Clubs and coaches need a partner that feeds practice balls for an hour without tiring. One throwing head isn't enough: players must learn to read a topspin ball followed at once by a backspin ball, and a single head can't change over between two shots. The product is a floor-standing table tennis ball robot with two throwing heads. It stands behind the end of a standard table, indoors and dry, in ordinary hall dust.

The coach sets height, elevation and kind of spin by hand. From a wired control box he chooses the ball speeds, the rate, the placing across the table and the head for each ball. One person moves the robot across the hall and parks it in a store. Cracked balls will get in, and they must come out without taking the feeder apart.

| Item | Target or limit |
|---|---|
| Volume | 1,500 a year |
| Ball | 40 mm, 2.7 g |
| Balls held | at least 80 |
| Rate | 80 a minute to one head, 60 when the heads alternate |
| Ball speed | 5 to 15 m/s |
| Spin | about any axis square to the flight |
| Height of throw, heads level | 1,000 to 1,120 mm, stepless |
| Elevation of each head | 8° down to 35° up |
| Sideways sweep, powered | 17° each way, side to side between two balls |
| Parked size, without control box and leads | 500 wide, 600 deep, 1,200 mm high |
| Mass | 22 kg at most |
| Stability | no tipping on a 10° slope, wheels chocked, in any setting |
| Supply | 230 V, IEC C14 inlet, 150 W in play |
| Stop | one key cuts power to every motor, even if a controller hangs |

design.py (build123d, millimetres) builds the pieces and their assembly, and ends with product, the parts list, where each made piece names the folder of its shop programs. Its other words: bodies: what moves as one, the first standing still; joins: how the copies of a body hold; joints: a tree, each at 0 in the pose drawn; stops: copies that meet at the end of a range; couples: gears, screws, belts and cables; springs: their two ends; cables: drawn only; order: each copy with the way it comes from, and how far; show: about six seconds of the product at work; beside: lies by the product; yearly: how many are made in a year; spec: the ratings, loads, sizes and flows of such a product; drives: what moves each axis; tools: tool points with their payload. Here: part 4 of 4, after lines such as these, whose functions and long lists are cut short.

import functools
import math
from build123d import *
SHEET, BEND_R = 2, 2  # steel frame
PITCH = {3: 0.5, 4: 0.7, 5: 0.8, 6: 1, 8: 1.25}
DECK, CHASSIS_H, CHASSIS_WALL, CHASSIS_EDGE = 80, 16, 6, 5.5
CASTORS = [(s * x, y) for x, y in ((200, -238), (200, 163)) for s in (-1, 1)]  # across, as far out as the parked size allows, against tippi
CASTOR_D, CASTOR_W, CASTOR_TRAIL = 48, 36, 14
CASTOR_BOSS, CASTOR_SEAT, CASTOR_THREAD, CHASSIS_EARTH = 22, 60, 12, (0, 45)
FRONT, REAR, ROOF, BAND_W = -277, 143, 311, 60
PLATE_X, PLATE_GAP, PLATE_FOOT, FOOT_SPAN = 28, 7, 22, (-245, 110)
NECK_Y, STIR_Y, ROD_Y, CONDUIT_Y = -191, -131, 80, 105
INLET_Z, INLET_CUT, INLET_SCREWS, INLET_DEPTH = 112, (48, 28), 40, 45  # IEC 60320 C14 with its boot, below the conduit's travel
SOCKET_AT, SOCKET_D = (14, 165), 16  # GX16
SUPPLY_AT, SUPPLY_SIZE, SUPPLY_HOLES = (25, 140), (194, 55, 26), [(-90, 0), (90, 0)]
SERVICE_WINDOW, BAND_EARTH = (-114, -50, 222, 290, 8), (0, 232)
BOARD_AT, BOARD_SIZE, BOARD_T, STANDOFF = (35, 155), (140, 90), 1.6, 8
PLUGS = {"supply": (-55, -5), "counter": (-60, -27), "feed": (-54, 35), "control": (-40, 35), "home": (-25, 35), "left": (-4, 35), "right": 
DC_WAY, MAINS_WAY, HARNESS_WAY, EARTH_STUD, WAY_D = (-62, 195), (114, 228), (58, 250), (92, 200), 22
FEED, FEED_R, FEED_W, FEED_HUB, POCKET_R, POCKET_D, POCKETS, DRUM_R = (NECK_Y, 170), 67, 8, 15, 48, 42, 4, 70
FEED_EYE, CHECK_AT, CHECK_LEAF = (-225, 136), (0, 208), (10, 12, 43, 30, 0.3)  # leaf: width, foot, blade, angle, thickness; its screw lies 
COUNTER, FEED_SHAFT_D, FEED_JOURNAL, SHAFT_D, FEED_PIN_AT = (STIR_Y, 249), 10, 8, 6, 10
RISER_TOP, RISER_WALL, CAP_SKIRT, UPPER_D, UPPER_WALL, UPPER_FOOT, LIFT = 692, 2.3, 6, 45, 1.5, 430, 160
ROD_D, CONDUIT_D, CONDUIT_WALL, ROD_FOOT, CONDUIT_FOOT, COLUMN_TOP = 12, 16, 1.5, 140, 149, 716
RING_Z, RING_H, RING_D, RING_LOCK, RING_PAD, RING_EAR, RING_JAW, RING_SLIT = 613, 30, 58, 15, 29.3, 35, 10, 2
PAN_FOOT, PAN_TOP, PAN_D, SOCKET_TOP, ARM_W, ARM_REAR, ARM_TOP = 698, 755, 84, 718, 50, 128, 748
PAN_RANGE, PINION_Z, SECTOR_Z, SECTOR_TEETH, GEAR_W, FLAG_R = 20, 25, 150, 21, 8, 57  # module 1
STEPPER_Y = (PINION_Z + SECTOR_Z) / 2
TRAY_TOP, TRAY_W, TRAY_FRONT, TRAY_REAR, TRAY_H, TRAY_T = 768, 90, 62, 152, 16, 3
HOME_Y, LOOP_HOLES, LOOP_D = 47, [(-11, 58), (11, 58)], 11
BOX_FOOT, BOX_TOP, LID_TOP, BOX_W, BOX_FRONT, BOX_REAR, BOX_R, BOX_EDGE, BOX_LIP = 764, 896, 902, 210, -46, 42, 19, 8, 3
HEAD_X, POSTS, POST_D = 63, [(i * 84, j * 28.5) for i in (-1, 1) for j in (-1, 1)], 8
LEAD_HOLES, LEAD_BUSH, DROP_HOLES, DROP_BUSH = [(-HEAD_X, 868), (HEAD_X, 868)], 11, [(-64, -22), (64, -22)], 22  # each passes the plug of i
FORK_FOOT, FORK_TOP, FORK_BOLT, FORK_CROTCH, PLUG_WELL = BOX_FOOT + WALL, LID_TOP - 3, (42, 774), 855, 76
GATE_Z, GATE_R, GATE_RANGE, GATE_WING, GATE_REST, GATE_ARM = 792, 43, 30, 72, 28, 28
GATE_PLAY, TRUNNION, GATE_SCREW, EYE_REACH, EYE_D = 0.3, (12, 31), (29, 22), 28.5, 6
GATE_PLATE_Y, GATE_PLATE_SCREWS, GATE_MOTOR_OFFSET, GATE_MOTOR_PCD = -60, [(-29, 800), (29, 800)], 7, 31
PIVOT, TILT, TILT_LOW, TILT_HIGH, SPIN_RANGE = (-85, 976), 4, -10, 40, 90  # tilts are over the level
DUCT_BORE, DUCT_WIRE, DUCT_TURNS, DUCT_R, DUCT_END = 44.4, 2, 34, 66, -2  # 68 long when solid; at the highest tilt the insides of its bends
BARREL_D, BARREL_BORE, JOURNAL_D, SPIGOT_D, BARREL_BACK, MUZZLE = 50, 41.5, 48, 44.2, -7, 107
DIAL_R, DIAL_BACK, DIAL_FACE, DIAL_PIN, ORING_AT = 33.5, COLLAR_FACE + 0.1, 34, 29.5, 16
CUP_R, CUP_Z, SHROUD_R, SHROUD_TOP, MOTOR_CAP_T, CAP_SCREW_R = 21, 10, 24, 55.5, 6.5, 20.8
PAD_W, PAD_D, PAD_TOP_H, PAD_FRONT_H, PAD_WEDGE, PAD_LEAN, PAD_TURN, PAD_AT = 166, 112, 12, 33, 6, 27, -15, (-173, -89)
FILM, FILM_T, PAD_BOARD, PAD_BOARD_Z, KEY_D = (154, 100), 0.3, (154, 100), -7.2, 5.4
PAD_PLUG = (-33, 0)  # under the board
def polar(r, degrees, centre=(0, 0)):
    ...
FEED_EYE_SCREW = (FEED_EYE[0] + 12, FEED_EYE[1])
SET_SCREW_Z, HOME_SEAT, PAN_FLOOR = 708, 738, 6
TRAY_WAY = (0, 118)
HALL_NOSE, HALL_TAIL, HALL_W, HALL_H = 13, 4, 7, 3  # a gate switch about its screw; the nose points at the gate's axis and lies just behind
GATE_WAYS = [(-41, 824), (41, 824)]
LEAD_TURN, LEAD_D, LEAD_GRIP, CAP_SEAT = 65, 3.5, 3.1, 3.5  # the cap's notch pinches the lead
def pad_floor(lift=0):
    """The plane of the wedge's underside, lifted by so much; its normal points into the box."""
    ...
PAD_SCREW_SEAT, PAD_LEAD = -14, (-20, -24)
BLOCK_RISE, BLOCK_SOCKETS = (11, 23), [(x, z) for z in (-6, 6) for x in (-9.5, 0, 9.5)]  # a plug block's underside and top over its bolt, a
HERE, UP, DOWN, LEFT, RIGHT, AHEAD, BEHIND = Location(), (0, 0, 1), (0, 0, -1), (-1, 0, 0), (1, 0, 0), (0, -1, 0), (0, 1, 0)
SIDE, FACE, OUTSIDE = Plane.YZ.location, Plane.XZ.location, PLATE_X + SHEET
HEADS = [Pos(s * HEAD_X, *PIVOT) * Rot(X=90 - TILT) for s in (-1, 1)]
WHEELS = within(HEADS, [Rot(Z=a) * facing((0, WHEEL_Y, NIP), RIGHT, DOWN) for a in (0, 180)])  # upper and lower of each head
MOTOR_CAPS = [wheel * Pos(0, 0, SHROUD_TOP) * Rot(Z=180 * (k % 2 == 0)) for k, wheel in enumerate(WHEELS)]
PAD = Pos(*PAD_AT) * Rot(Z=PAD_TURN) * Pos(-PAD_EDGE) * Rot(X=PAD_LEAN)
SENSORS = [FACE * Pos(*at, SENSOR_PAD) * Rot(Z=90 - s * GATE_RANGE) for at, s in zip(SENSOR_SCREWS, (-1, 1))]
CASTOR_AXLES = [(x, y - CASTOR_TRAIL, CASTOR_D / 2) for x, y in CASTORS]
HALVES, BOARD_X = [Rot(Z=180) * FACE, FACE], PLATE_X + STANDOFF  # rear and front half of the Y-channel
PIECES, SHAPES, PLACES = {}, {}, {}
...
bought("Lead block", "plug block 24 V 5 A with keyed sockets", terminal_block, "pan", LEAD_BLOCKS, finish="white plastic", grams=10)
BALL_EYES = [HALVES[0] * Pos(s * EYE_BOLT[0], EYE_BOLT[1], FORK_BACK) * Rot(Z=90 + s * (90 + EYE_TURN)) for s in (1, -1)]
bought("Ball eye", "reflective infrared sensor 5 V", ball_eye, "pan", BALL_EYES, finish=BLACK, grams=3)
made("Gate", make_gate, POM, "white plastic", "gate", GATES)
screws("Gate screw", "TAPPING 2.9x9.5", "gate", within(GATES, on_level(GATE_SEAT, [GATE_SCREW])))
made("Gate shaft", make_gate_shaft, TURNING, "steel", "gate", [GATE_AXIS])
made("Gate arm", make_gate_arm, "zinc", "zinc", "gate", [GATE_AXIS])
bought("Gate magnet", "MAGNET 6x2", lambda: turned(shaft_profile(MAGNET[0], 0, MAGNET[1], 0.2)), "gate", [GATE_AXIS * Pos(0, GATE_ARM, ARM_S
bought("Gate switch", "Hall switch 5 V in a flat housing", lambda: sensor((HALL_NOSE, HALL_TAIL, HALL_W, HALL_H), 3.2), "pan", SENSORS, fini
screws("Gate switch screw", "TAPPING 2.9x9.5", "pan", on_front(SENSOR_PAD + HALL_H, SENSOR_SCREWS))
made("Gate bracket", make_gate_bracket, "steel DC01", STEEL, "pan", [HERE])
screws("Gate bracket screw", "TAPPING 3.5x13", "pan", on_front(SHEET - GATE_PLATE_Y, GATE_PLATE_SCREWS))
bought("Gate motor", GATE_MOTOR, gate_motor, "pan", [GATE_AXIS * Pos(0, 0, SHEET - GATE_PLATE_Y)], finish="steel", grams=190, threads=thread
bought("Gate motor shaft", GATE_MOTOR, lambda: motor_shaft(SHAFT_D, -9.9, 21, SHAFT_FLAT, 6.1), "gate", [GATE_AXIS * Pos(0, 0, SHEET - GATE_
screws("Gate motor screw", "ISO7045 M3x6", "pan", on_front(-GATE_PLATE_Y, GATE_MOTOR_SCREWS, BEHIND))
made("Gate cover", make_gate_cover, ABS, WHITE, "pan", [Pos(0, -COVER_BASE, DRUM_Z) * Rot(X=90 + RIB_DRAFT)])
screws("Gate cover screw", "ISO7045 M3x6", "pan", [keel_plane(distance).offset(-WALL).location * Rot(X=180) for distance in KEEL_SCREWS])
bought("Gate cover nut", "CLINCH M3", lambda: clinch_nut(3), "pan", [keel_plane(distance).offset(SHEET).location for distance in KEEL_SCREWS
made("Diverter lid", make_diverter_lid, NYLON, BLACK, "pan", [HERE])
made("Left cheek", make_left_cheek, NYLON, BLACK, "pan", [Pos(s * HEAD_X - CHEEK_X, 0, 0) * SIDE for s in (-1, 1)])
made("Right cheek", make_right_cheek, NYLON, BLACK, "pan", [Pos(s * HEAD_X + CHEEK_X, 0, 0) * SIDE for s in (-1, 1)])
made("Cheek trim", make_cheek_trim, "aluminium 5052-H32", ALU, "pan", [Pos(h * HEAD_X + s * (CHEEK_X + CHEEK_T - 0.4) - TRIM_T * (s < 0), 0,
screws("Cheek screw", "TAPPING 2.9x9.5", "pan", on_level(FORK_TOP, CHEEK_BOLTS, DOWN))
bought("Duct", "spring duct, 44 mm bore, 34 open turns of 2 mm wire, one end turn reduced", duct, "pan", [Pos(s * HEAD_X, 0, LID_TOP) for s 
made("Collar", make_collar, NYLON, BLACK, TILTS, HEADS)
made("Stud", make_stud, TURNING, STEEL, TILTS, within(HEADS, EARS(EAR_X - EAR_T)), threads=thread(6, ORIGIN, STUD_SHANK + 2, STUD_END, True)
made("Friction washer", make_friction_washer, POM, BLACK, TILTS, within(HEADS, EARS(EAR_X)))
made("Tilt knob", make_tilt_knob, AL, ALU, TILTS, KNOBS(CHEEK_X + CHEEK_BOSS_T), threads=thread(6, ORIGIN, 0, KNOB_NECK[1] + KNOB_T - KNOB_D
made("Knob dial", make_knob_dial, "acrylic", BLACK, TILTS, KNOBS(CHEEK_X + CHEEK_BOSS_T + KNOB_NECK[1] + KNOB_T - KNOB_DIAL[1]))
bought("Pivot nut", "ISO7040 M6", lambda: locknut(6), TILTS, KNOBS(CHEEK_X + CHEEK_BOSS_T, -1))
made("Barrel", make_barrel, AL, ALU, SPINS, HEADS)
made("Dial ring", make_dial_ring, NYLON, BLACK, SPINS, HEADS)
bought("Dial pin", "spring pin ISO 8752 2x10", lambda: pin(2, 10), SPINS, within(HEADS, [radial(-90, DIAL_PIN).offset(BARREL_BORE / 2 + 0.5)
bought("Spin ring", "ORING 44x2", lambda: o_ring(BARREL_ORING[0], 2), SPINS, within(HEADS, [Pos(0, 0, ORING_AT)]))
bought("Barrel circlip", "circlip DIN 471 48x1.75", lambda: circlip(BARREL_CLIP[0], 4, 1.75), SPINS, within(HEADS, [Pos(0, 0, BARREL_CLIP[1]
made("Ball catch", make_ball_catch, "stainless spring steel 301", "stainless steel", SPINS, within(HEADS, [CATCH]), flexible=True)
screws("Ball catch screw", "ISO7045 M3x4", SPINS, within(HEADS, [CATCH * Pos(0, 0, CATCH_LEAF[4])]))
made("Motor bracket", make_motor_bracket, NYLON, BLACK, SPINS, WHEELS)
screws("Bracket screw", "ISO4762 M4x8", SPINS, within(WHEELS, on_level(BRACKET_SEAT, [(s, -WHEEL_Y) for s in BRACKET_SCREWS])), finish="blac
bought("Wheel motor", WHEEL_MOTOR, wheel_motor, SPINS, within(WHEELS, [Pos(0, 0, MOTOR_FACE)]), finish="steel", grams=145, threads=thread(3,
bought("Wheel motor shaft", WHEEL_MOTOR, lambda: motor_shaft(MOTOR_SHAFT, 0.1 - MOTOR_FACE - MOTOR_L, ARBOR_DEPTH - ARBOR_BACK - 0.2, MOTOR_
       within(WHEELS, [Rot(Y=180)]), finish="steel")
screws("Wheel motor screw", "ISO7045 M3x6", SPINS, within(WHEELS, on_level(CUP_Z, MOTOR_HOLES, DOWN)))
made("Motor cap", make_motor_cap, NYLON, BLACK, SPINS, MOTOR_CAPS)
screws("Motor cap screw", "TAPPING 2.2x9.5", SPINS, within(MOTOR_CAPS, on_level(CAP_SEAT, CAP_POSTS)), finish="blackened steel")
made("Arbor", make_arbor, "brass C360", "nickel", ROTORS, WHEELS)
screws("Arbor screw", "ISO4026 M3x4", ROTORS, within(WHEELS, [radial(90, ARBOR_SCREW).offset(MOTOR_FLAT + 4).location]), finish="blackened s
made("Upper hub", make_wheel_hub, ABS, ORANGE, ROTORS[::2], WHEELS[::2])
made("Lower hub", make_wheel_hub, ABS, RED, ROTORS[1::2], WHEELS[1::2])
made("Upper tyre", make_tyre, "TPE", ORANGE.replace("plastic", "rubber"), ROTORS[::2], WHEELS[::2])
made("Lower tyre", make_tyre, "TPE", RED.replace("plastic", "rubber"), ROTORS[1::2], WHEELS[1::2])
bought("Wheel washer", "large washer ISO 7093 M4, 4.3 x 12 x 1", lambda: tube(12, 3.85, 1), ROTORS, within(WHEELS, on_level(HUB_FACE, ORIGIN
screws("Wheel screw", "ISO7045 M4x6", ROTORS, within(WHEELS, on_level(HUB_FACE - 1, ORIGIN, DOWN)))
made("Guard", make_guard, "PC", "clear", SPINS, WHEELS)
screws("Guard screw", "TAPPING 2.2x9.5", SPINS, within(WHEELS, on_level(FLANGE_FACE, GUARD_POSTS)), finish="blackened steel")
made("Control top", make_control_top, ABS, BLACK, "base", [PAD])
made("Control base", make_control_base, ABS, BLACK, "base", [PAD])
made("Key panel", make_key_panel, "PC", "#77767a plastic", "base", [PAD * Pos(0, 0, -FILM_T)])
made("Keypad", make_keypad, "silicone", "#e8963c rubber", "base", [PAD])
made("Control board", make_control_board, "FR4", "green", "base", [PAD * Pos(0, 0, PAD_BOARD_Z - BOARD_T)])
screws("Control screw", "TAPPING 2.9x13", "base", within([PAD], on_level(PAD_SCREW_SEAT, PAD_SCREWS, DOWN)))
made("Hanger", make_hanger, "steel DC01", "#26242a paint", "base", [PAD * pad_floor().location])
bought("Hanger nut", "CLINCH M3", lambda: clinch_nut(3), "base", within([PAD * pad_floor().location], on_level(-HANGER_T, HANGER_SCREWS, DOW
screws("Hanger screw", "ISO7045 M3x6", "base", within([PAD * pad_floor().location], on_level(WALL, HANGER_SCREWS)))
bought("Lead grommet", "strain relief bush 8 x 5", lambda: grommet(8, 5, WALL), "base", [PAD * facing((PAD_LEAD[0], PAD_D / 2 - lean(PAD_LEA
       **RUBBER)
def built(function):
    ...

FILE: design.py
def placed(name):
    return [place * built(SHAPES[name]) for place in PLACES[name][1]]


if __name__ == "__main__":
    assembly = Compound(children=[
        *placed("Chassis"),  # Chassis
        *placed("Castor stem"),  # Castor stem
        *placed("Castor fork"),  # Castor fork
        *placed("Castor wheels"),  # Castor wheels
        *placed("Left plate"),  # Left plate
        *placed("Right plate"),  # Right plate
        *placed("Band"),  # Band
        *placed("Foot nut"),  # Foot nut
        *placed("Foot bolt"),  # Foot bolt
        *placed("Tube clamp"),  # Tube clamp
        *placed("Clamp bolt"),  # Clamp bolt
        *placed("Clamp screw"),  # Clamp screw
        *placed("Left cover"),  # Left cover
        *placed("Right cover"),  # Right cover
        *placed("Left cover screw"),  # Left cover screw
        *placed("Cover nut"),  # Cover nut
        *placed("Right cover screw"),  # Right cover screw
        *placed("Right cover bolt"),  # Right cover bolt
        *placed("Badge ring"),  # Badge ring
        *placed("Badge disc"),  # Badge disc
        *placed("Top cap"),  # Top cap
        *placed("Cap nut"),  # Cap nut
        *placed("Cap screw"),  # Cap screw
        *placed("Power supply"),  # Power supply
        *placed("Supply screw"),  # Supply screw
        *placed("Supply nut"),  # Supply nut
        *placed("Mains inlet"),  # Mains inlet
        *placed("Inlet screw"),  # Inlet screw
        *placed("Inlet nut"),  # Inlet nut
        *placed("Earth screw"),  # Earth screw
        *placed("Earth lug"),  # Earth lug
        *placed("Earth nut"),  # Earth nut
        *placed("Chassis earth screw"),  # Chassis earth screw
        *placed("Frame grommet"),  # Frame grommet
        *placed("Control socket"),  # Control socket
        *placed("Socket nut"),  # Socket nut
        *placed("Control plug"),  # Control plug
        *placed("Main board"),  # Main board
        *placed("Board standoff"),  # Board standoff
        *placed("Board screw"),  # Board screw
        *placed("Left track"),  # Left track
        *placed("Right track"),  # Right track
        *placed("Track bolt"),  # Track bolt
        *placed("Track nut"),  # Track nut
        *placed("Hatch"),  # Hatch
        *placed("Hatch screw"),  # Hatch screw
        *placed("Hatch nut"),  # Hatch nut
        *placed("Non-return catch"),  # Non-return catch
        *placed("Non-return screw"),  # Non-return screw
        *placed("Ball counter"),  # Ball counter
        *placed("Counter screw"),  # Counter screw
        *placed("Feeder nut"),  # Feeder nut
        *placed("Feed wheel"),  # Feed wheel
        *placed("Feed shaft"),  # Feed shaft
        *placed("Feed pin"),  # Feed pin
        *placed("Feed bearing"),  # Feed bearing
        *placed("Feed bearing race"),  # Feed bearing race
        *placed("Counter bearing"),  # Counter bearing
        *placed("Counter bearing race"),  # Counter bearing race
        *placed("Feed motor"),  # Feed motor
        *placed("Feed motor shaft"),  # Feed motor shaft
        *placed("Feed motor screw"),  # Feed motor screw
        *placed("Countershaft"),  # Countershaft
        *placed("Coupling screw"),  # Coupling screw
        *placed("Small pulley"),  # Small pulley
        *placed("Large pulley"),  # Large pulley
        *placed("Pulley screw"),  # Pulley screw
        *placed("Belt"),  # Belt
        *placed("Mitre gear"),  # Mitre gear
        *placed("Mitre pin"),  # Mitre pin
        *placed("Stirrer rod"),  # Stirrer rod
        *placed("Stirrer block"),  # Stirrer block
        *placed("Block screw"),  # Block screw
        *placed("Stirrer bush"),  # Stirrer bush
        *placed("Stirrer clip"),  # Stirrer clip
        *placed("Stirrer hub"),  # Stirrer hub
        *placed("Stirrer screw"),  # Stirrer screw
        *placed("Stirrer finger"),  # Stirrer finger
        *placed("Hopper neck"),  # Hopper neck
        *placed("Hopper"),  # Hopper
        *placed("Hopper rim"),  # Hopper rim
        *placed("Riser"),  # Riser
        *placed("Lock ring"),  # Lock ring
        *placed("Ring screw"),  # Ring screw
        *placed("Net clip"),  # Net clip
        *placed("Clip screw"),  # Clip screw
        *placed("Height screw"),  # Height screw
        *placed("Riser cap"),  # Riser cap
        *placed("Drag ring"),  # Drag ring
        *placed("Upper riser"),  # Upper riser
        *placed("Guide rod"),  # Guide rod
        *placed("Stop pin"),  # Stop pin
        *placed("Conduit"),  # Conduit
        *placed("Pan housing"),  # Pan housing
        *placed("Housing screw"),  # Housing screw
        *placed("Pinion guard"),  # Pinion guard
        *placed("Pinion guard screw"),  # Pinion guard screw
        *placed("Pan bearing"),  # Pan bearing
        *placed("Pan bearing race"),  # Pan bearing race
        *placed("Bearing spacer"),  # Bearing spacer
        *placed("Thumb screw"),  # Thumb screw
        *placed("Pan sleeve"),  # Pan sleeve
        *placed("Sleeve circlip"),  # Sleeve circlip
        *placed("Sector"),  # Sector
        *placed("Home switch"),  # Home switch
        *placed("Home screw"),  # Home screw
        *placed("Housing bush"),  # Housing bush
        *placed("Drive plate"),  # Drive plate
        *placed("Drive plate screw"),  # Drive plate screw
        *placed("Pan motor"),  # Pan motor
        *placed("Pan motor shaft"),  # Pan motor shaft
        *placed("Pan motor screw"),  # Pan motor screw
        *placed("Pinion"),  # Pinion
        *placed("Pinion screw"),  # Pinion screw
        *placed("Drive cover"),  # Drive cover
        *placed("Drive cover screw"),  # Drive cover screw
        *placed("Diverter box"),  # Diverter box
        *placed("Flange screw"),  # Flange screw
        *placed("Pan bumper"),  # Pan bumper
        *placed("Lead bush"),  # Lead bush
        *placed("Harness bush"),  # Harness bush
        *placed("Post"),  # Post
        *placed("Post screw"),  # Post screw
        *placed("Y-channel"),  # Y-channel
        *placed("Channel bolt"),  # Channel bolt
        *placed("Channel nut"),  # Channel nut
        *placed("Lead block"),  # Lead block
        *placed("Ball eye"),  # Ball eye
        *placed("Gate"),  # Gate
        *placed("Gate screw"),  # Gate screw
        *placed("Gate shaft"),  # Gate shaft
        *placed("Gate arm"),  # Gate arm
        *placed("Gate magnet"),  # Gate magnet
        *placed("Gate switch"),  # Gate switch
        *placed("Gate switch screw"),  # Gate switch screw
        *placed("Gate bracket"),  # Gate bracket
        *placed("Gate bracket screw"),  # Gate bracket screw
        *placed("Gate motor"),  # Gate motor
        *placed("Gate motor shaft"),  # Gate motor shaft
        *placed("Gate motor screw"),  # Gate motor screw
        *placed("Gate cover"),  # Gate cover
        *placed("Gate cover screw"),  # Gate cover screw
        *placed("Gate cover nut"),  # Gate cover nut
        *placed("Diverter lid"),  # Diverter lid
        *placed("Left cheek"),  # Left cheek
        *placed("Right cheek"),  # Right cheek
        *placed("Cheek trim"),  # Cheek trim
        *placed("Cheek screw"),  # Cheek screw
        *placed("Duct"),  # Duct
        *placed("Collar"),  # Collar
        *placed("Stud"),  # Stud
        *placed("Friction washer"),  # Friction washer
        *placed("Tilt knob"),  # Tilt knob
        *placed("Knob dial"),  # Knob dial
        *placed("Pivot nut"),  # Pivot nut
        *placed("Barrel"),  # Barrel
        *placed("Dial ring"),  # Dial ring
        *placed("Dial pin"),  # Dial pin
        *placed("Spin ring"),  # Spin ring
        *placed("Barrel circlip"),  # Barrel circlip
        *placed("Ball catch"),  # Ball catch
        *placed("Ball catch screw"),  # Ball catch screw
        *placed("Motor bracket"),  # Motor bracket
        *placed("Bracket screw"),  # Bracket screw
        *placed("Wheel motor"),  # Wheel motor
        *placed("Wheel motor shaft"),  # Wheel motor shaft
        *placed("Wheel motor screw"),  # Wheel motor screw
        *placed("Motor cap"),  # Motor cap
        *placed("Motor cap screw"),  # Motor cap screw
        *placed("Arbor"),  # Arbor
        *placed("Arbor screw"),  # Arbor screw
        *placed("Upper hub"),  # Upper hub
        *placed("Lower hub"),  # Lower hub
        *placed("Upper tyre"),  # Upper tyre
        *placed("Lower tyre"),  # Lower tyre
        *placed("Wheel washer"),  # Wheel washer
        *placed("Wheel screw"),  # Wheel screw
        *placed("Guard"),  # Guard
        *placed("Guard screw"),  # Guard screw
        *placed("Control top"),  # Control top
        *placed("Control base"),  # Control base
        *placed("Key panel"),  # Key panel
        *placed("Keypad"),  # Keypad
        *placed("Control board"),  # Control board
        *placed("Control screw"),  # Control screw
        *placed("Hanger"),  # Hanger
        *placed("Hanger nut"),  # Hanger nut
        *placed("Hanger screw"),  # Hanger screw
        *placed("Lead grommet"),  # Lead grommet
    ])


# ================================================================ The product
def copies(name, *numbers):
    return [f"{name}-{n}" for n in numbers or range(1, len(PLACES[name][1]) + 1)]


def point(place, *at):
    return [round(v, 3) for v in (place * Pos(*at or (0, 0, 0))).position]


def way(place, *direction):
    return [round(b - a, 5) for a, b in zip(place.position, (place * Pos(*direction or UP)).position)]


def bodies():
    """A list of bodies shares a piece's copies out evenly."""
    found = {"base": []}
    for name, (body, places) in PLACES.items():
        for k, copy in enumerate(copies(name)):
            found.setdefault(body if isinstance(body, str) else body[k * len(body) // len(places)], []).append(copy)
    return found


def pairs(first, second, how):
    return [[a, second[k * len(second) // len(first)], how] for k, a in enumerate(first)]


def put(name, *numbers, along=UP, travel=30, **words):
    """One step for each copy; it comes from 'along' in its own axes."""
    return [{"put": [copy], "from": way(PLACES[name][1][int(copy.rpartition("-")[2]) - 1], *along), "travel": travel, **words} for copy in copies(name, *numbers)]


def bring(what, direction, travel):
    return [{"put": what if isinstance(what, list) else [what], "from": list(direction), "travel": travel}]


def begin(*what):
    return [{"put": list(what)}]


def group(name, *steps):
    return [{"group": name, "steps": [step for some in steps for step in some]}]


def wheel_unit(n):
    at, level, k = WHEELS[n - 1], "Upper" if n % 2 else "Lower", (n + 1) // 2
    each = lambda count: range(count * (n - 1) + 1, count * n + 1)
    return (group(f"wheel {n}", begin(f"{level} hub-{k}"), put(f"{level} tyre", k))  # in the tyre's mould
            + group(f"thrower {n}", begin(f"Motor bracket-{n}"), bring([f"Wheel motor-{n}", f"Wheel motor shaft-{n}"], way(at), 70), put("Wheel motor screw", *each(2)),
                    put("Arbor", n, along=DOWN), put("Arbor screw", n, travel=10), bring(f"@wheel {n}", way(at, *DOWN), 40), put("Wheel washer", n), put("Wheel screw", n),
                    put("Guard", n, along=DOWN, travel=60), put("Guard screw", *each(3)), put("Motor cap", n), put("Motor cap screw", *each(4))))


def head_unit(n):
    at, both = HEADS[n - 1], (2 * n - 1, 2 * n)
    fit = lambda w: [{"put": [f"@thrower {w}"], "path": [way(WHEELS[w - 1], 0, 0, 1.6), way(WHEELS[w - 1], 0, 70, 0)]}] + put("Bracket screw", 2 * w - 1, 2 * w)
    studs = [{"put": [f"Stud-{k}"], "path": [way(at, s * 31, 0, 0), way(at, 0, 0, -40)]} for k, s in zip(both, (1, -1))]
    return (wheel_unit(both[0]) + wheel_unit(both[1]) + group(f"collar {n}", begin(f"Collar-{n}"), studs)
            + group(f"head {n}", begin(f"Barrel-{n}"), put("Dial ring", n, along=DOWN, travel=60), put("Dial pin", n), put("Spin ring", n, along=DOWN, travel=40),
                    bring(f"@collar {n}", way(at, *DOWN), 60), put("Barrel circlip", n, along=DOWN, travel=40), put("Ball catch", n), put("Ball catch screw", n), fit(both[0]), fit(both[1]),
                    put("Friction washer", *both, travel=40), put("Left cheek", n, along=DOWN, travel=40), put("Right cheek", n, travel=40),
                    put("Cheek trim", both[0], along=DOWN), put("Cheek trim", both[1]), put("Tilt knob", n), put("Knob dial", n), put("Pivot nut", n), bring(f"Duct-{n}", way(at, *DOWN), 120)))

def order():
    bearing = lambda name, n, direction: bring([f"{name}-{n}", f"{name} race-{n}"], direction, 60)
    steps = [
        group("left side", begin("Left plate-1"), put("Foot nut", 1, 2, 3, travel=10), put("Supply nut"), bearing("Feed bearing", 1, RIGHT), bearing("Counter bearing", 1, RIGHT), put("Frame grommet", 1, 2),
              put("Earth screw", 1), put("Earth lug", 1), put("Earth nut", 1), put("Power supply", travel=40), put("Supply screw")),
        group("countershaft unit", begin("Countershaft-1"), put("Mitre gear", 1, travel=60), put("Mitre pin", 1)),
        group("feed rotor", begin("Feed shaft-1"), put("Feed wheel", travel=70), put("Feed pin", travel=90)),
        group("block unit", begin("Stirrer block-1"), put("Stirrer bush", 1)),
        group("stirrer unit", begin("Stirrer rod-1"), put("Mitre gear", 2, along=DOWN), put("Mitre pin", 2), bring("@block unit", UP, 210), put("Stirrer clip", along=AHEAD)),
        group("feeder", begin("Right plate-1"), put("Foot nut", 4, 5, 6, travel=10), put("Track nut"), put("Cover nut"), put("Feeder nut"), put("Hatch nut"), put("Board standoff", along=DOWN),
              bearing("Feed bearing", 2, LEFT), put("Frame grommet", 3, 4), put("Non-return catch"), put("Non-return screw"), put("Ball counter"), put("Counter screw"),
              bring(["Feed motor-1", "Feed motor shaft-1"], RIGHT, 50), put("Feed motor screw"), bring("@countershaft unit", LEFT, 50),
              bring("Right track-1", LEFT, 100), bring("@feed rotor", LEFT, 80), bring("Left track-1", LEFT, 80), put("Tube clamp", travel=50), bring("@left side", LEFT, 60),
              put("Track bolt", travel=80), put("Clamp screw"), put("Coupling screw", travel=60),  # with the gear's boss against its bearing
              put("Small pulley"), put("Large pulley"), put("Pulley screw", travel=25),
              [{"put": ["Belt-1"], "in_place": "wound"}],  # a closed loop, laid round both pulleys before they slide on together
              bring("@stirrer unit", UP, 60), put("Block screw"), put("Hatch"), put("Hatch screw")),
        group("band unit", begin("Band-1"), put("Foot nut", 7, 8, 9, 10, travel=10), put("Cap nut"), put("Inlet nut"), put("Control socket"), put("Socket nut"),
              put("Earth screw", 2), put("Earth lug", 2), put("Earth nut", 2)),
        group("cap unit", begin("Top cap-1"), put("Stirrer bush", 2)),
        begin("Chassis-1"),
        *[bring([f"Castor stem-{n}", f"Castor fork-{n}", f"Castor wheels-{n}"], DOWN, 30) for n in range(1, 5)],
        put("Earth lug", 3), put("Chassis earth screw"), bring("@feeder", UP, 40), put("Foot bolt", 1, 2, 3, 4, 5, 6),
        [{"put": ["@band unit"], "path": [[0, 0, 0.5], [-130, 0, 0]]}], put("Foot bolt", 7, 8, 9, 10), put("Mains inlet", travel=55), put("Inlet screw"),
        bring("@cap unit", UP, 190), put("Cap screw", travel=70),
        group("hopper unit", begin("Hopper-1"), put("Hopper rim"), put("Hopper neck", along=DOWN)),
        group("ring unit", begin("Lock ring-1"), put("Net clip", along=AHEAD), put("Clip screw", travel=40)),
        group("riser cap unit", begin("Riser cap-1"), put("Drag ring", along=DOWN)),
        bring("@hopper unit", UP, 220), put("Riser", travel=120), put("Clamp bolt", travel=55), bring("@ring unit", UP, 120), put("Ring screw"), bring("@riser cap unit", UP, 30),
        group("column", begin("Pan housing-1"), put("Upper riser", along=DOWN), put("Guide rod", along=DOWN), put("Conduit", along=DOWN), put("Housing screw"),
              put("Housing bush", along=DOWN), put("Home switch"), put("Home screw"), put("Pinion guard", 1, along=DOWN), put("Pinion guard", 2), put("Pinion guard screw")),
        bring("@column", UP, 300), put("Height screw"), put("Stop pin", travel=60), put("Main board"), put("Board screw"),
        group("left cover unit", begin("Left cover-1"), put("Badge ring"), put("Badge disc")),
        bring("@left cover unit", LEFT, 50), put("Left cover screw", travel=80), put("Right cover", travel=50), put("Right cover screw"), put("Right cover bolt", travel=45),
        group("finger unit", begin("Stirrer hub-1"), put("Stirrer finger", along=RIGHT, travel=55)), bring("@finger unit", UP, 120), put("Stirrer screw", travel=110),
        group("pan spindle", begin("Pan sleeve-1"), bearing("Pan bearing", 2, DOWN), put("Bearing spacer", along=DOWN, travel=40), bearing("Pan bearing", 1, DOWN), put("Sleeve circlip", along=DOWN)),
        bring("@pan spindle", UP, 50), put("Thumb screw"), put("Sector"),
        group("pan drive", begin("Drive plate-1"), bring(["Pan motor-1", "Pan motor shaft-1"], UP, 40), put("Pan motor screw"), put("Pinion", along=DOWN), put("Pinion screw", travel=12)),
        bring("@pan drive", UP, 40), put("Drive plate screw", travel=40), put("Drive cover", travel=60), put("Drive cover screw"),
        group("box unit", begin("Diverter box-1"), put("Post", travel=140), put("Post screw", 1, 2, 3, 4), put("Gate switch"), put("Gate switch screw"),
              put("Lead bush"), put("Harness bush", along=DOWN), put("Pan bumper", along=DOWN)),
        bring("@box unit", UP, 30), put("Flange screw", travel=140),
        group("drum", begin("Gate-1"), put("Gate", 2), put("Gate screw", travel=40)),
        group("fork", begin("Y-channel-1"), bring("@drum", AHEAD, 50), put("Y-channel", 2, travel=50), put("Lead block", 2), put("Channel bolt", travel=70), put("Lead block", 1),
              put("Ball eye"), put("Channel nut")),
        bring("@fork", UP, 150), put("Gate shaft", travel=40), group("arm unit", begin("Gate arm-1"), put("Gate magnet", along=DOWN)), bring("@arm unit", AHEAD, 40),
        group("gate drive", begin("Gate bracket-1"), put("Gate cover nut", travel=10), bring(["Gate motor-1", "Gate motor shaft-1"], AHEAD, 40), put("Gate motor screw")),
        bring("@gate drive", AHEAD, 40), put("Gate bracket screw"), put("Gate cover", travel=100), put("Gate cover screw"),
        head_unit(1), head_unit(2),
        group("top", begin("Diverter lid-1"), bring("@head 1", UP, 30), put("Cheek screw", 1, 2, 3, 4), bring("@head 2", UP, 220), put("Cheek screw", 5, 6, 7, 8)),
        bring("@top", UP, 30), put("Post screw", 5, 6, 7, 8, travel=14),
        group("hanger unit", begin("Hanger-1"), put("Hanger nut", travel=8)),
        group("control base unit", begin("Control base-1"), put("Lead grommet"), bring("@hanger unit", way(PAD * pad_floor().location, *DOWN), 30), put("Hanger screw", travel=40)),
        group("control box", begin("Control top-1"), put("Key panel"), put("Keypad", along=DOWN), put("Control board", along=DOWN), bring("@control base unit", way(PAD, *DOWN), 30),
              put("Control screw", travel=45)),
        bring("@control box", UP, 100), put("Control plug")]
    return [step for some in steps for step in some]


def hinge(name, on, at, axis, **words):
    return {"name": name, "type": "hinge", "on": on, "moves": name, "at": list(at), "axis": list(axis), **words}


def joints():
    found = [hinge("feed", "base", (0, *FEED), RIGHT), hinge("countershaft", "base", (0, *COUNTER), RIGHT), hinge("stirrer", "base", (0, *COUNTER), UP),
             {"name": "height lock", "type": "screw", "on": "base", "moves": "height lock", "at": point(HEIGHT_LOCK), "axis": way(HEIGHT_LOCK), "pitch": PITCH[5], "range": [0, 360 * HEIGHT_SCREW / PITCH[5]],
              "comes_out": True},
             # the lock ring clamps it at any height; with the ring slack, the drag ring still carries its weight
             {"name": "lift", "type": "slide", "on": "base", "moves": "lift", "at": [0, 0, RING_Z], "axis": list(UP), "range": [0, LIFT], "holds_by": ["Drag ring-1", "Upper riser-1"],
              "after": {"height lock": UNLOCKED}},
             hinge("pan", "lift", (0, 0, PAN_TOP), UP, range=[-PAN_RANGE, PAN_RANGE]), hinge("pinion", "lift", (0, STEPPER_Y, TRAY_TOP), UP),
             hinge("gate", "pan", (0, 0, GATE_Z), AHEAD, range=[-GATE_RANGE, GATE_RANGE])]
    for n, head, cheek in ((1, HEADS[0], "Left cheek-1"), (2, HEADS[1], "Right cheek-2")):
        found += [hinge(f"tilt {n}", "pan", point(head), LEFT, range=[TILT_LOW - TILT, TILT_HIGH - TILT], holds_by=[f"Tilt knob-{n}", cheek]),
                  hinge(f"spin {n}", f"tilt {n}", point(head, 0, 0, ORING_AT), way(head), range=[-SPIN_RANGE, SPIN_RANGE], holds_by=[f"Spin ring-{n}", f"Collar-{n}"],
                        after=CLEAR_OF[n])]
    found += [hinge(name, SPINS[k // 2], point(at), way(at, *DOWN)) for k, (name, at) in enumerate(zip(ROTORS, WHEELS))]
    for n, (at, axle) in enumerate(zip(CASTORS, CASTOR_AXLES), 1):
        found += [hinge(f"swivel {n}", "base", (*at, CASTOR_D), UP), hinge(f"castor {n}", f"swivel {n}", axle, RIGHT)]
    return found


# The heads stand 126 apart and reach 92 from their barrels: side by side each spins 39 one way and 45 the other, and for more its neighbour is set aside
CLEAR_OF = {1: {"tilt 2": 34, "spin 2": 48}, 2: {"tilt 1": 34, "spin 1": 7}}
WHEEL_SPEED, UNLOCKED = 6 * 12000, 360  # degrees a second when idle; degrees


def throw(n, seconds, **move):
    """The wheels run on while the feeder gives the n-th ball."""
    return {"move": {"feed": 360 / POCKETS * n, **dict.fromkeys(ROTORS, 1800 * n), **move}, "seconds": seconds, "steady": True}


def cable(d, *stations, finish="black rubber"):
    return {"d": d, "finish": finish, "through": [[body, list(at), list(toward)] for body, at, toward in stations]}


def at_socket(block, k):
    """Down into a socket of the rear (0) or front (1) plug block."""
    x, z = BLOCK_SOCKETS[k]
    return "pan", point(LEAD_BLOCKS[block], x, BLOCK_RISE[1] - 2, z), DOWN


def motor_lead(n, hang, sweep):
    """From the motor's tags through the cap's notch, in a free loop to the box's front, and to a plug block inside."""
    cap, body, (x, z), k = MOTOR_CAPS[n - 1], SPINS[(n - 1) // 2], LEAD_HOLES[(n - 1) // 2], (n - 1) % 2
    out, x, s = way(cap, *polar(1, LEAD_TURN), 0), x + (1.9 if n % 2 else -1.9), -1 if n < 3 else 1
    over = ("pan", (-23 + 7 * k, -20 - 4 * k, 889 + 4 * k), (1, 0.35, 0)) if n < 3 else ("pan", (24 - 5 * k, -21, 888 + 4 * k), (-0.6, 0.8, 0))
    return cable(LEAD_D, (body, point(cap, *polar(12, LEAD_TURN), LEAD_GRIP / 2), out), (body, point(cap, *polar(SHROUD_R + 5, LEAD_TURN), LEAD_GRIP / 2), out), *hang, *sweep,
                 ("pan", (x, BOX_FRONT - 6, z), BEHIND), ("pan", (x, BOX_FRONT + 3, z), BEHIND), ("pan", (x - 14 * s, -30, z + 5 + 4 * k), (-0.85 * s, 0.1, 0.5)), over, at_socket(n < 3, k))


def gate_switch_lead(s):
    (x, z), sensor_end = GATE_WAYS[s > 0], point(SENSORS[s < 0], HALL_TAIL, 0, HALL_H / 2)
    return cable(2.4, ("pan", sensor_end, way(SENSORS[s < 0], *RIGHT)), ("pan", (s * 32, -56, 834), (s, -0.1, -0.3)), ("pan", (x - s, BOX_FRONT, z + 2), BEHIND),
                 ("pan", (s * 37, -35, 838), (-0.35 * s, 0, 0.94)), ("pan", (s * 27, -36, 877), (-0.2 * s, 0, 1)), ("pan", (s * 18, -33, 887), (-s, 0.35, 0)), at_socket(1, 4 + s))


def eye_lead(s):
    eye = BALL_EYES[s > 0]
    return cable(2.4, ("pan", point(eye, EYE_REACH + 5, 0, 2.5), way(eye, *RIGHT)), ("pan", (s * 20, 30, 887), (-s, 0, 0)), at_socket(0, 4 - s))


def at_plug(name):
    """Into a plug at the main board's top or front edge."""
    (u, v), x = PLUGS[name], BOARD_X + BOARD_T + 3.5
    return ("base", (x, BOARD_AT[0] + u, BOARD_AT[1] + v + 7), DOWN) if v > 0 else ("base", (x, BOARD_AT[0] + u - 7, BOARD_AT[1] + v), BEHIND)


def to_the_board(lane, plug):
    """Through the right plate's grommet, and down to the main board."""
    y, z = HARNESS_WAY[0] + lane[0], HARNESS_WAY[1] + lane[1]
    aside = BOARD_AT[0] + PLUGS[plug][0] - y
    return [("base", (PLATE_X - 2, y, z), RIGHT), ("base", (OUTSIDE, y, z), RIGHT), ("base", (46 + lane[1] / 2, y + 0.35 * aside, z - 17), (0, aside / 40, -1)), at_plug(plug)]


def down_the_column(u, v, lane, plug):
    """From the conduit's top down through it, in a loop under the guide rod that feeds the lift, and to the main board."""
    y, z = HARNESS_WAY[0] + lane[0], HARNESS_WAY[1] + lane[1]
    return [("lift", (u, CONDUIT_Y + v, SOCKET_TOP), DOWN), ("lift", (u, CONDUIT_Y + v, CONDUIT_FOOT), DOWN), ("base", (1.5 * u, 85 + 0.4 * v, 131 - 0.7 * v), AHEAD),
            ("base", (3 * u, y - v, 156), UP), ("base", (2 + u, y, z - 24), UP), *to_the_board(lane, plug)]


def harness(s):
    """From its plug block's end, through the box's floor, in a free loop to the pan housing, and down the column."""
    (x, y), (a, b), block = DROP_HOLES[s > 0], LOOP_HOLES[s > 0], LEAD_BLOCKS[s < 0]
    inside = [("pan", (-52, -29, 822), (-0.45, 0, -0.9))] if s < 0 else [("pan", (56, 30, 820), (0.35, -0.35, -0.87)), ("pan", (x, -2, 796), (0, -0.85, -0.5))]
    return cable(5, ("pan", point(block, -14, sum(BLOCK_RISE) / 2, 4), (s, 0, 0)), ("pan", (s * 33, s * 29.5, 859), (0.5 * s, 0, -0.87)), *inside, ("pan", (x, y, FORK_FOOT + 2), DOWN),
                 ("pan", (x, y, BOX_FOOT - 3), DOWN), ("pan", (s * 57, -8, 708), (-0.2 * s, 0.55, -0.8)), ("lift", (s * 32, 36, 677), (-0.6 * s, 0.8, 0)),
                 ("lift", (a, b, PAN_FOOT - 2), UP), ("lift", (a, b, 716), UP), ("lift", (s * 7.5, 81, 738), (-0.22 * s, 1, 0)), *down_the_column(s * 2.6, -2.2, (s * 2.7, 3.6), "left" if s < 0 else "right"))


def from_the_inlet(x, y, lane):
    """Out of the inlet's boot, up behind the conduit, and through the left plate's grommet."""
    at = MAINS_WAY[0] + lane[0], MAINS_WAY[1] + lane[1]
    return [("base", (x, y, INLET_TOP), UP), ("base", (x, y - 4, at[1] - 30), UP), ("base", (-PLATE_X - 1, *at), LEFT)]


SUPPLY_TOP, LUG = SUPPLY_AT[1] + SUPPLY_SIZE[1] / 2, (-OUTSIDE - 1.5, EARTH_STUD[0] + 4.5, EARTH_STUD[1] + 1)
BAND_LUG_Y, INLET_TOP = REAR - SHEET - 1.5, INLET_Z + INLET_CUT[1] / 2 - 0.3
PAD_ENTRY = lambda y: ("base", point(PAD, PAD_LEAD[0], y, PAD_LEAD[1]), way(PAD, *AHEAD))

# Rails: 230 V, 1 A from the fused, switched inlet, under its boot and in a sheathed cord to the supply's covered terminals, so doubly insulated from the column;
#   earth to the left plate and on to the supply, and to the band and on to the chassis.
#   24 V, 8.4 A from the supply to the main board's J1, and through relay K1 to all seven drives; 5 V, 1 A from the board's regulator, ahead of the relay, for logic, sensors and the control box.
# Wheel motors 1 to 4 (1.1 A at full load, 3.7 A stalled): each a fuse T1.6A, a switch, a freewheel diode and a shunt, by which the controller holds it to 3 A and shuts it off in a stall;
#   J2 and J3, the two harnesses, the plug blocks, a lead each.
# Gate motor (0.8 A peak): H-bridge U4, J2, left harness, front plug block; so too both gate switches. Ball eyes: J3, right harness, rear plug block.
# Feed motor: H-bridge U3, limited to 0.8 A; its shunt tells the controller of a jam, and the feeder backs off; J4. Ball counter: J5. Pan motor (1.2 A a phase): driver A1, J6. Home switch: J7.
# Control box: J8, fused 5 V, an RS-485 pair and the stop key's own wire. That key, or a pulled lead, clears a latch and drops K1 without either controller; start sets it again.
# Each lead is unplugged in the diverter box, and its plug passes the hole of its split bush. The harnesses' lower contacts are drawn through the conduit, then clicked into their housings.
# Each harness is a sleeve of several cores, and each lead a jacket of two to five, drawn as one cable
CABLES = [
    motor_lead(1, [("pan", (-4, -122, 935), (-0.1, 0.4, -0.9))], [("pan", (-50, -88, 880), (-0.8, 0.2, -0.55)), ("pan", (-86, -76, 832), (-0.2, 0.5, -0.85)), ("pan", (-74, -62, 818), (0.9, 0, 0.4)),
                                                               ("pan", (-62, -68, 852), (0, 0.1, 1))]),
    motor_lead(2, [("pan", (-116, -132, 840), DOWN)], [("pan", (-96, -104, 775), (0.6, 0.8, 0)), ("pan", (-70, -78, 835), (0.1, 0.1, 1))]),
    motor_lead(3, [("pan", (108, -120, 952), (-0.15, 0.7, -0.7))], [("pan", (88, -60, 880), (0, 0.15, -1)), ("pan", (76, -58, 806), LEFT), ("pan", (65, -68, 850), (0, 0.1, 1))]),
    motor_lead(4, [("pan", (24, -132, 872), (0.6, 0.5, -0.6))], [("pan", (52, -100, 806), (0.3, 0.6, -0.7)), ("pan", (59, -80, 795), (0.1, 0.9, 0.4)), ("pan", (60, -72, 840), (0, 0.1, 1))]),
    harness(-1), harness(1), gate_switch_lead(-1), gate_switch_lead(1), eye_lead(-1), eye_lead(1),
    cable(3, ("pan", (4, GATE_PLATE_Y - 56, GATE_Z + 14), AHEAD), ("pan", (14, -126, 810), (1, 0, 0.4)), ("pan", (23, -115, 814), BEHIND), ("pan", (24, -74, 816), BEHIND),
          ("pan", (GATE_WAYS[1][0] + 1.5, BOX_FRONT, GATE_WAYS[1][1] - 2), BEHIND), ("pan", (43, -33, 836), (-0.2, 0, 1)), ("pan", (25, -39, 880), (-0.5, 0, 0.87)), ("pan", (11, -37, 891), (-1, 0.4, 0)), at_socket(1, 4)),
    cable(3.5, ("lift", (0, STEPPER_Y + 25, TRAY_TOP + 33), BEHIND), ("lift", (0, STEPPER_Y + 39, TRAY_TOP + 20), DOWN), ("lift", (*TRAY_WAY, TRAY_TOP - 4), DOWN),
          ("lift", (1, 113, 740), (0, -0.4, -1)), *down_the_column(2, 3, (4.5, -1.5), "pan")),
    cable(2.4, ("lift", (0, HOME_Y + 15, HOME_SEAT + 1.5), BEHIND), ("lift", (-1, 92, 738), (0, 1, -0.2)), *down_the_column(-2, 3, (-4.5, -1.5), "home")),
    cable(3, ("base", (OUTSIDE + 12.4, COUNTER[0] + 62, COUNTER[1]), BEHIND), at_plug("feed")),
    cable(2.4, ("base", (OUTSIDE + 3, FEED_EYE_SCREW[0] + 4, FEED_EYE[1]), BEHIND), ("base", (34, -195, 116), DOWN), ("base", (34, -170, 90), BEHIND), ("base", (35, -88, 90), BEHIND), at_plug("counter")),
    cable(5, ("base", (-45, DC_WAY[0], SUPPLY_TOP), UP), ("base", (-46, DC_WAY[0], DC_WAY[1] - 16), UP), ("base", (-30, *DC_WAY), RIGHT), ("base", (30, *DC_WAY), RIGHT),
          ("base", (47, DC_WAY[0], DC_WAY[1] - 19), DOWN), at_plug("supply")),
    cable(5, *from_the_inlet(-12, 131, (2, 2.5)), ("base", (-46, 116, 212), DOWN), ("base", (-45, 116, SUPPLY_TOP), DOWN), finish="grey plastic"),
    cable(2.4, *from_the_inlet(-18, 126, (-2.5, -3)), ("base", (-39, 107, 214), (0, -0.5, -0.86)), ("base", LUG, (0.3, -0.8, -0.5)), finish="green plastic"),
    cable(2.4, ("base", (LUG[0], EARTH_STUD[0] + 1, EARTH_STUD[1] - 4.5), (-0.3, 0.3, -0.9)), ("base", (-43, 108, SUPPLY_TOP), DOWN), finish="green plastic"),
    cable(2.4, ("base", (-4, REAR - 7, INLET_TOP), UP), ("base", (-3, REAR - 7, 200), UP), ("base", (0, BAND_LUG_Y, BAND_EARTH[1] - 4.5), UP), finish="green plastic"),
    cable(2.4, ("base", (-4.5, BAND_LUG_Y, BAND_EARTH[1]), LEFT), ("base", (-26, REAR - 7, 208), DOWN), ("base", (-26, REAR - 7, 106), DOWN), ("base", (-20, 118, DECK + 11), (0.5, -0.85, -0.1)),
          ("base", (0, 88, DECK + 1.5), AHEAD), ("base", (0, CHASSIS_EARTH[1] + 4.5, DECK + 1.5), AHEAD), finish="green plastic"),
    cable(4, ("base", (SOCKET_AT[0], REAR - 12, SOCKET_AT[1]), AHEAD), ("base", (17, 100, 180), (0, -0.7, 0.7)), ("base", (11, 64, 226), (0, -0.4, 0.9)), *to_the_board((0, -4.5), "control")),
    cable(5, ("base", (SOCKET_AT[0], REAR + 27, SOCKET_AT[1]), BEHIND), ("base", (6, 191, 147), (-0.5, 0.15, -0.85)), ("base", (-22, 185, 118), (-0.75, -0.45, -0.45)),
          ("base", (-43, 166, 109), (-0.5, -0.8, -0.3)), ("base", (-52, 148, 98), (-0.3, -0.65, -0.7)),
          ("base", (-64, 126, DECK + 3), (-0.6, -0.8, 0)), ("base", (-158, 34, DECK + 3), (-0.3, -0.95, 0)),
          PAD_ENTRY(PAD_D / 2 + 14), PAD_ENTRY(PAD_D / 2 - 8), ("base", point(PAD, *PAD_PLUG, PAD_BOARD_Z - BOARD_T - 7), way(PAD, -0.3, -0.6, 0.7)))]


product = {
    "name": "Twin-head table tennis ball robot",
    "yearly": 1500,

    "pieces": PIECES,
    "bodies": bodies(),
    "joins": [
        *pairs(copies("Foot nut", 1, 2, 3, 4, 5, 6), ["Left plate-1", "Right plate-1"], "press"), *pairs(copies("Foot nut", 7, 8, 9, 10) + copies("Cap nut") + copies("Inlet nut"), ["Band-1"], "press"),
        *pairs(copies("Supply nut"), ["Left plate-1"], "press"), *pairs(copies("Gate cover nut"), ["Gate bracket-1"], "press"), *pairs(copies("Hanger nut"), ["Hanger-1"], "press"),
        *pairs(copies("Track nut") + copies("Cover nut") + copies("Feeder nut") + copies("Hatch nut") + copies("Board standoff") + ["Feed bearing-2"], ["Right plate-1"], "press"),
        *pairs(["Feed bearing-1", "Counter bearing-1"], ["Left plate-1"], "press"), *pairs(copies("Frame grommet"), ["Left plate-1", "Right plate-1"], "snap"),
        *pairs(copies("Feed bearing race"), ["Feed shaft-1"], "glue"), ["Counter bearing race-1", "Countershaft-1", "glue"], ["Feed pin-1", "Feed shaft-1", "press"],
        *pairs(copies("Mitre pin"), ["Countershaft-1", "Stirrer rod-1"], "press"), ["Stirrer bush-1", "Stirrer block-1", "press"], ["Stirrer bush-2", "Top cap-1", "glue"],
        ["Stirrer finger-1", "Stirrer hub-1", "glue"], ["Stop pin-1", "Guide rod-1", "press"], ["Badge ring-1", "Left cover-1", "glue"], ["Badge disc-1", "Badge ring-1", "glue"],
        *pairs(copies("Tube clamp", 1, 3, 2, 4), ["Riser-1", "Hopper neck-1"], "clamp"), ["Lock ring-1", "Riser-1", "clamp"], ["Riser cap-1", "Riser-1", "glue"],
        ["Hopper-1", "Hopper neck-1", "glue"], ["Hopper rim-1", "Hopper-1", "glue"],
        *pairs(copies("Pan bearing race"), ["Pan sleeve-1"], "press"), ["Upper riser-1", "Pan housing-1", "glue"],
        ["Sleeve circlip-1", "Pan sleeve-1", "snap"], *pairs(copies("Barrel circlip"), copies("Barrel"), "snap"), ["Gate magnet-1", "Gate arm-1", "glue"],
        *pairs(copies("Housing bush"), ["Pan housing-1"], "snap"), *pairs(copies("Lead bush") + copies("Harness bush"), ["Diverter box-1"], "snap"),
        *pairs(copies("Pan bumper"), ["Diverter box-1"], "glue"),
        *pairs(copies("Cheek trim"), ["Left cheek-1", "Right cheek-1", "Left cheek-2", "Right cheek-2"], "glue"),  # adhesive tape
        *pairs(copies("Duct"), ["Diverter lid-1"], "press"),  # the coil is twisted in, and springs open against its socket
        *pairs(copies("Stud"), copies("Collar"), "press"), *pairs(copies("Knob dial"), copies("Tilt knob"), "glue"), *pairs(copies("Dial pin"), copies("Barrel"), "press"),
        *pairs(copies("Upper tyre") + copies("Lower tyre"), copies("Upper hub") + copies("Lower hub"), "overmould"),
        ["Key panel-1", "Control top-1", "glue"], ["Lead grommet-1", "Control base-1", "snap"]],
    "joints": joints(),
    "stops": [{"joint": "lift", "at": 0, "between": ["Pan housing-1", "Riser cap-1"]}, {"joint": "lift", "at": LIFT, "between": ["Stop pin-1", "Band-1"]},
              *[{"joint": f"tilt {n}", "at": at, "between": [f"Collar-{n}", f"Left cheek-{n}"]} for n in (1, 2) for at in (TILT_LOW - TILT, TILT_HIGH - TILT)],
              *[{"joint": f"spin {n}", "at": at, "between": [f"Dial ring-{n}", f"Collar-{n}"]} for n in (1, 2) for at in (-SPIN_RANGE, SPIN_RANGE)]],
    "couples": [{"follows": "countershaft", "drive": "feed", "between": ["Small pulley-1", "Large pulley-1"], "belt": "Belt-1"},
                {"follows": "stirrer", "drive": "countershaft", "ratio": 1, "between": ["Mitre gear-2", "Mitre gear-1"]},
                {"follows": "pinion", "drive": "pan", "ratio": -SECTOR_Z / PINION_Z, "between": ["Pinion-1", "Sector-1"]}],
    "drives": [{"joint": "feed", "by": ["Feed motor-1", "Feed motor shaft-1"], "rated": 1.4, "peak": 2.8, "speed": 144},
               {"joint": "pan", "by": ["Pan motor-1", "Pan motor shaft-1"], "rated": 1.8, "peak": 2.3, "speed": 120},
               {"joint": "gate", "by": ["Gate motor-1", "Gate motor shaft-1"], "rated": 0.35, "peak": 0.8, "speed": 600},
               *[{"joint": name, "by": [f"Wheel motor-{n}", f"Wheel motor shaft-{n}"], "rated": 0.02, "peak": 0.035, "speed": WHEEL_SPEED} for n, name in enumerate(ROTORS, 1)]],
    "tools": [{"on": f"Barrel-{n}", "at": point(head, 0, 0, MUZZLE), "payload_kg": 0.0027} for n, head in enumerate(HEADS, 1)],
    # The whole coil bends with the tilt, and its last turn stays in the barrel's groove; it is drawn in one shape
    "springs": [{"copy": f"Duct-{n}", "from": ["pan", [s * HEAD_X, 0, LID_TOP]], "to": [f"spin {n}", point(head, 0, 0, DUCT_END)]} for n, s, head in zip((1, 2), (-1, 1), HEADS)],
    "cables": CABLES,
    "beside": ["Control base-1"],
    "order": order(),
    "show": [{"move": {"height lock": UNLOCKED}, "seconds": 0.3}, {"move": {"lift": 120, "tilt 1": 20, "tilt 2": -10}, "seconds": 1},
             {"move": {"height lock": 0, "spin 1": 25, "spin 2": 25, "gate": GATE_RANGE}, "seconds": 0.5},
             throw(1, 0.7, pan=-PAN_RANGE), {"move": {"gate": -GATE_RANGE}, "seconds": 0.2},  # the gate swings, with its ball, while the feeder rests
             throw(2, 0.7, pan=PAN_RANGE), {"move": {"gate": GATE_RANGE}, "seconds": 0.2}, throw(3, 0.7, pan=-8), {"move": {"gate": -GATE_RANGE}, "seconds": 0.2}, throw(4, 0.7, pan=0),
             {"move": {"height lock": UNLOCKED, "spin 1": 0, "spin 2": 0, "gate": 0}, "seconds": 0.4}, {"move": {"lift": 0, "tilt 1": 0, "tilt 2": 0}, "seconds": 0.8},
             {"move": {"height lock": 0}, "seconds": 0.3}],
    "spec": {"grams": 20600, "volts": 230, "watts": 150, "size": [None, 570, 1070]},
}
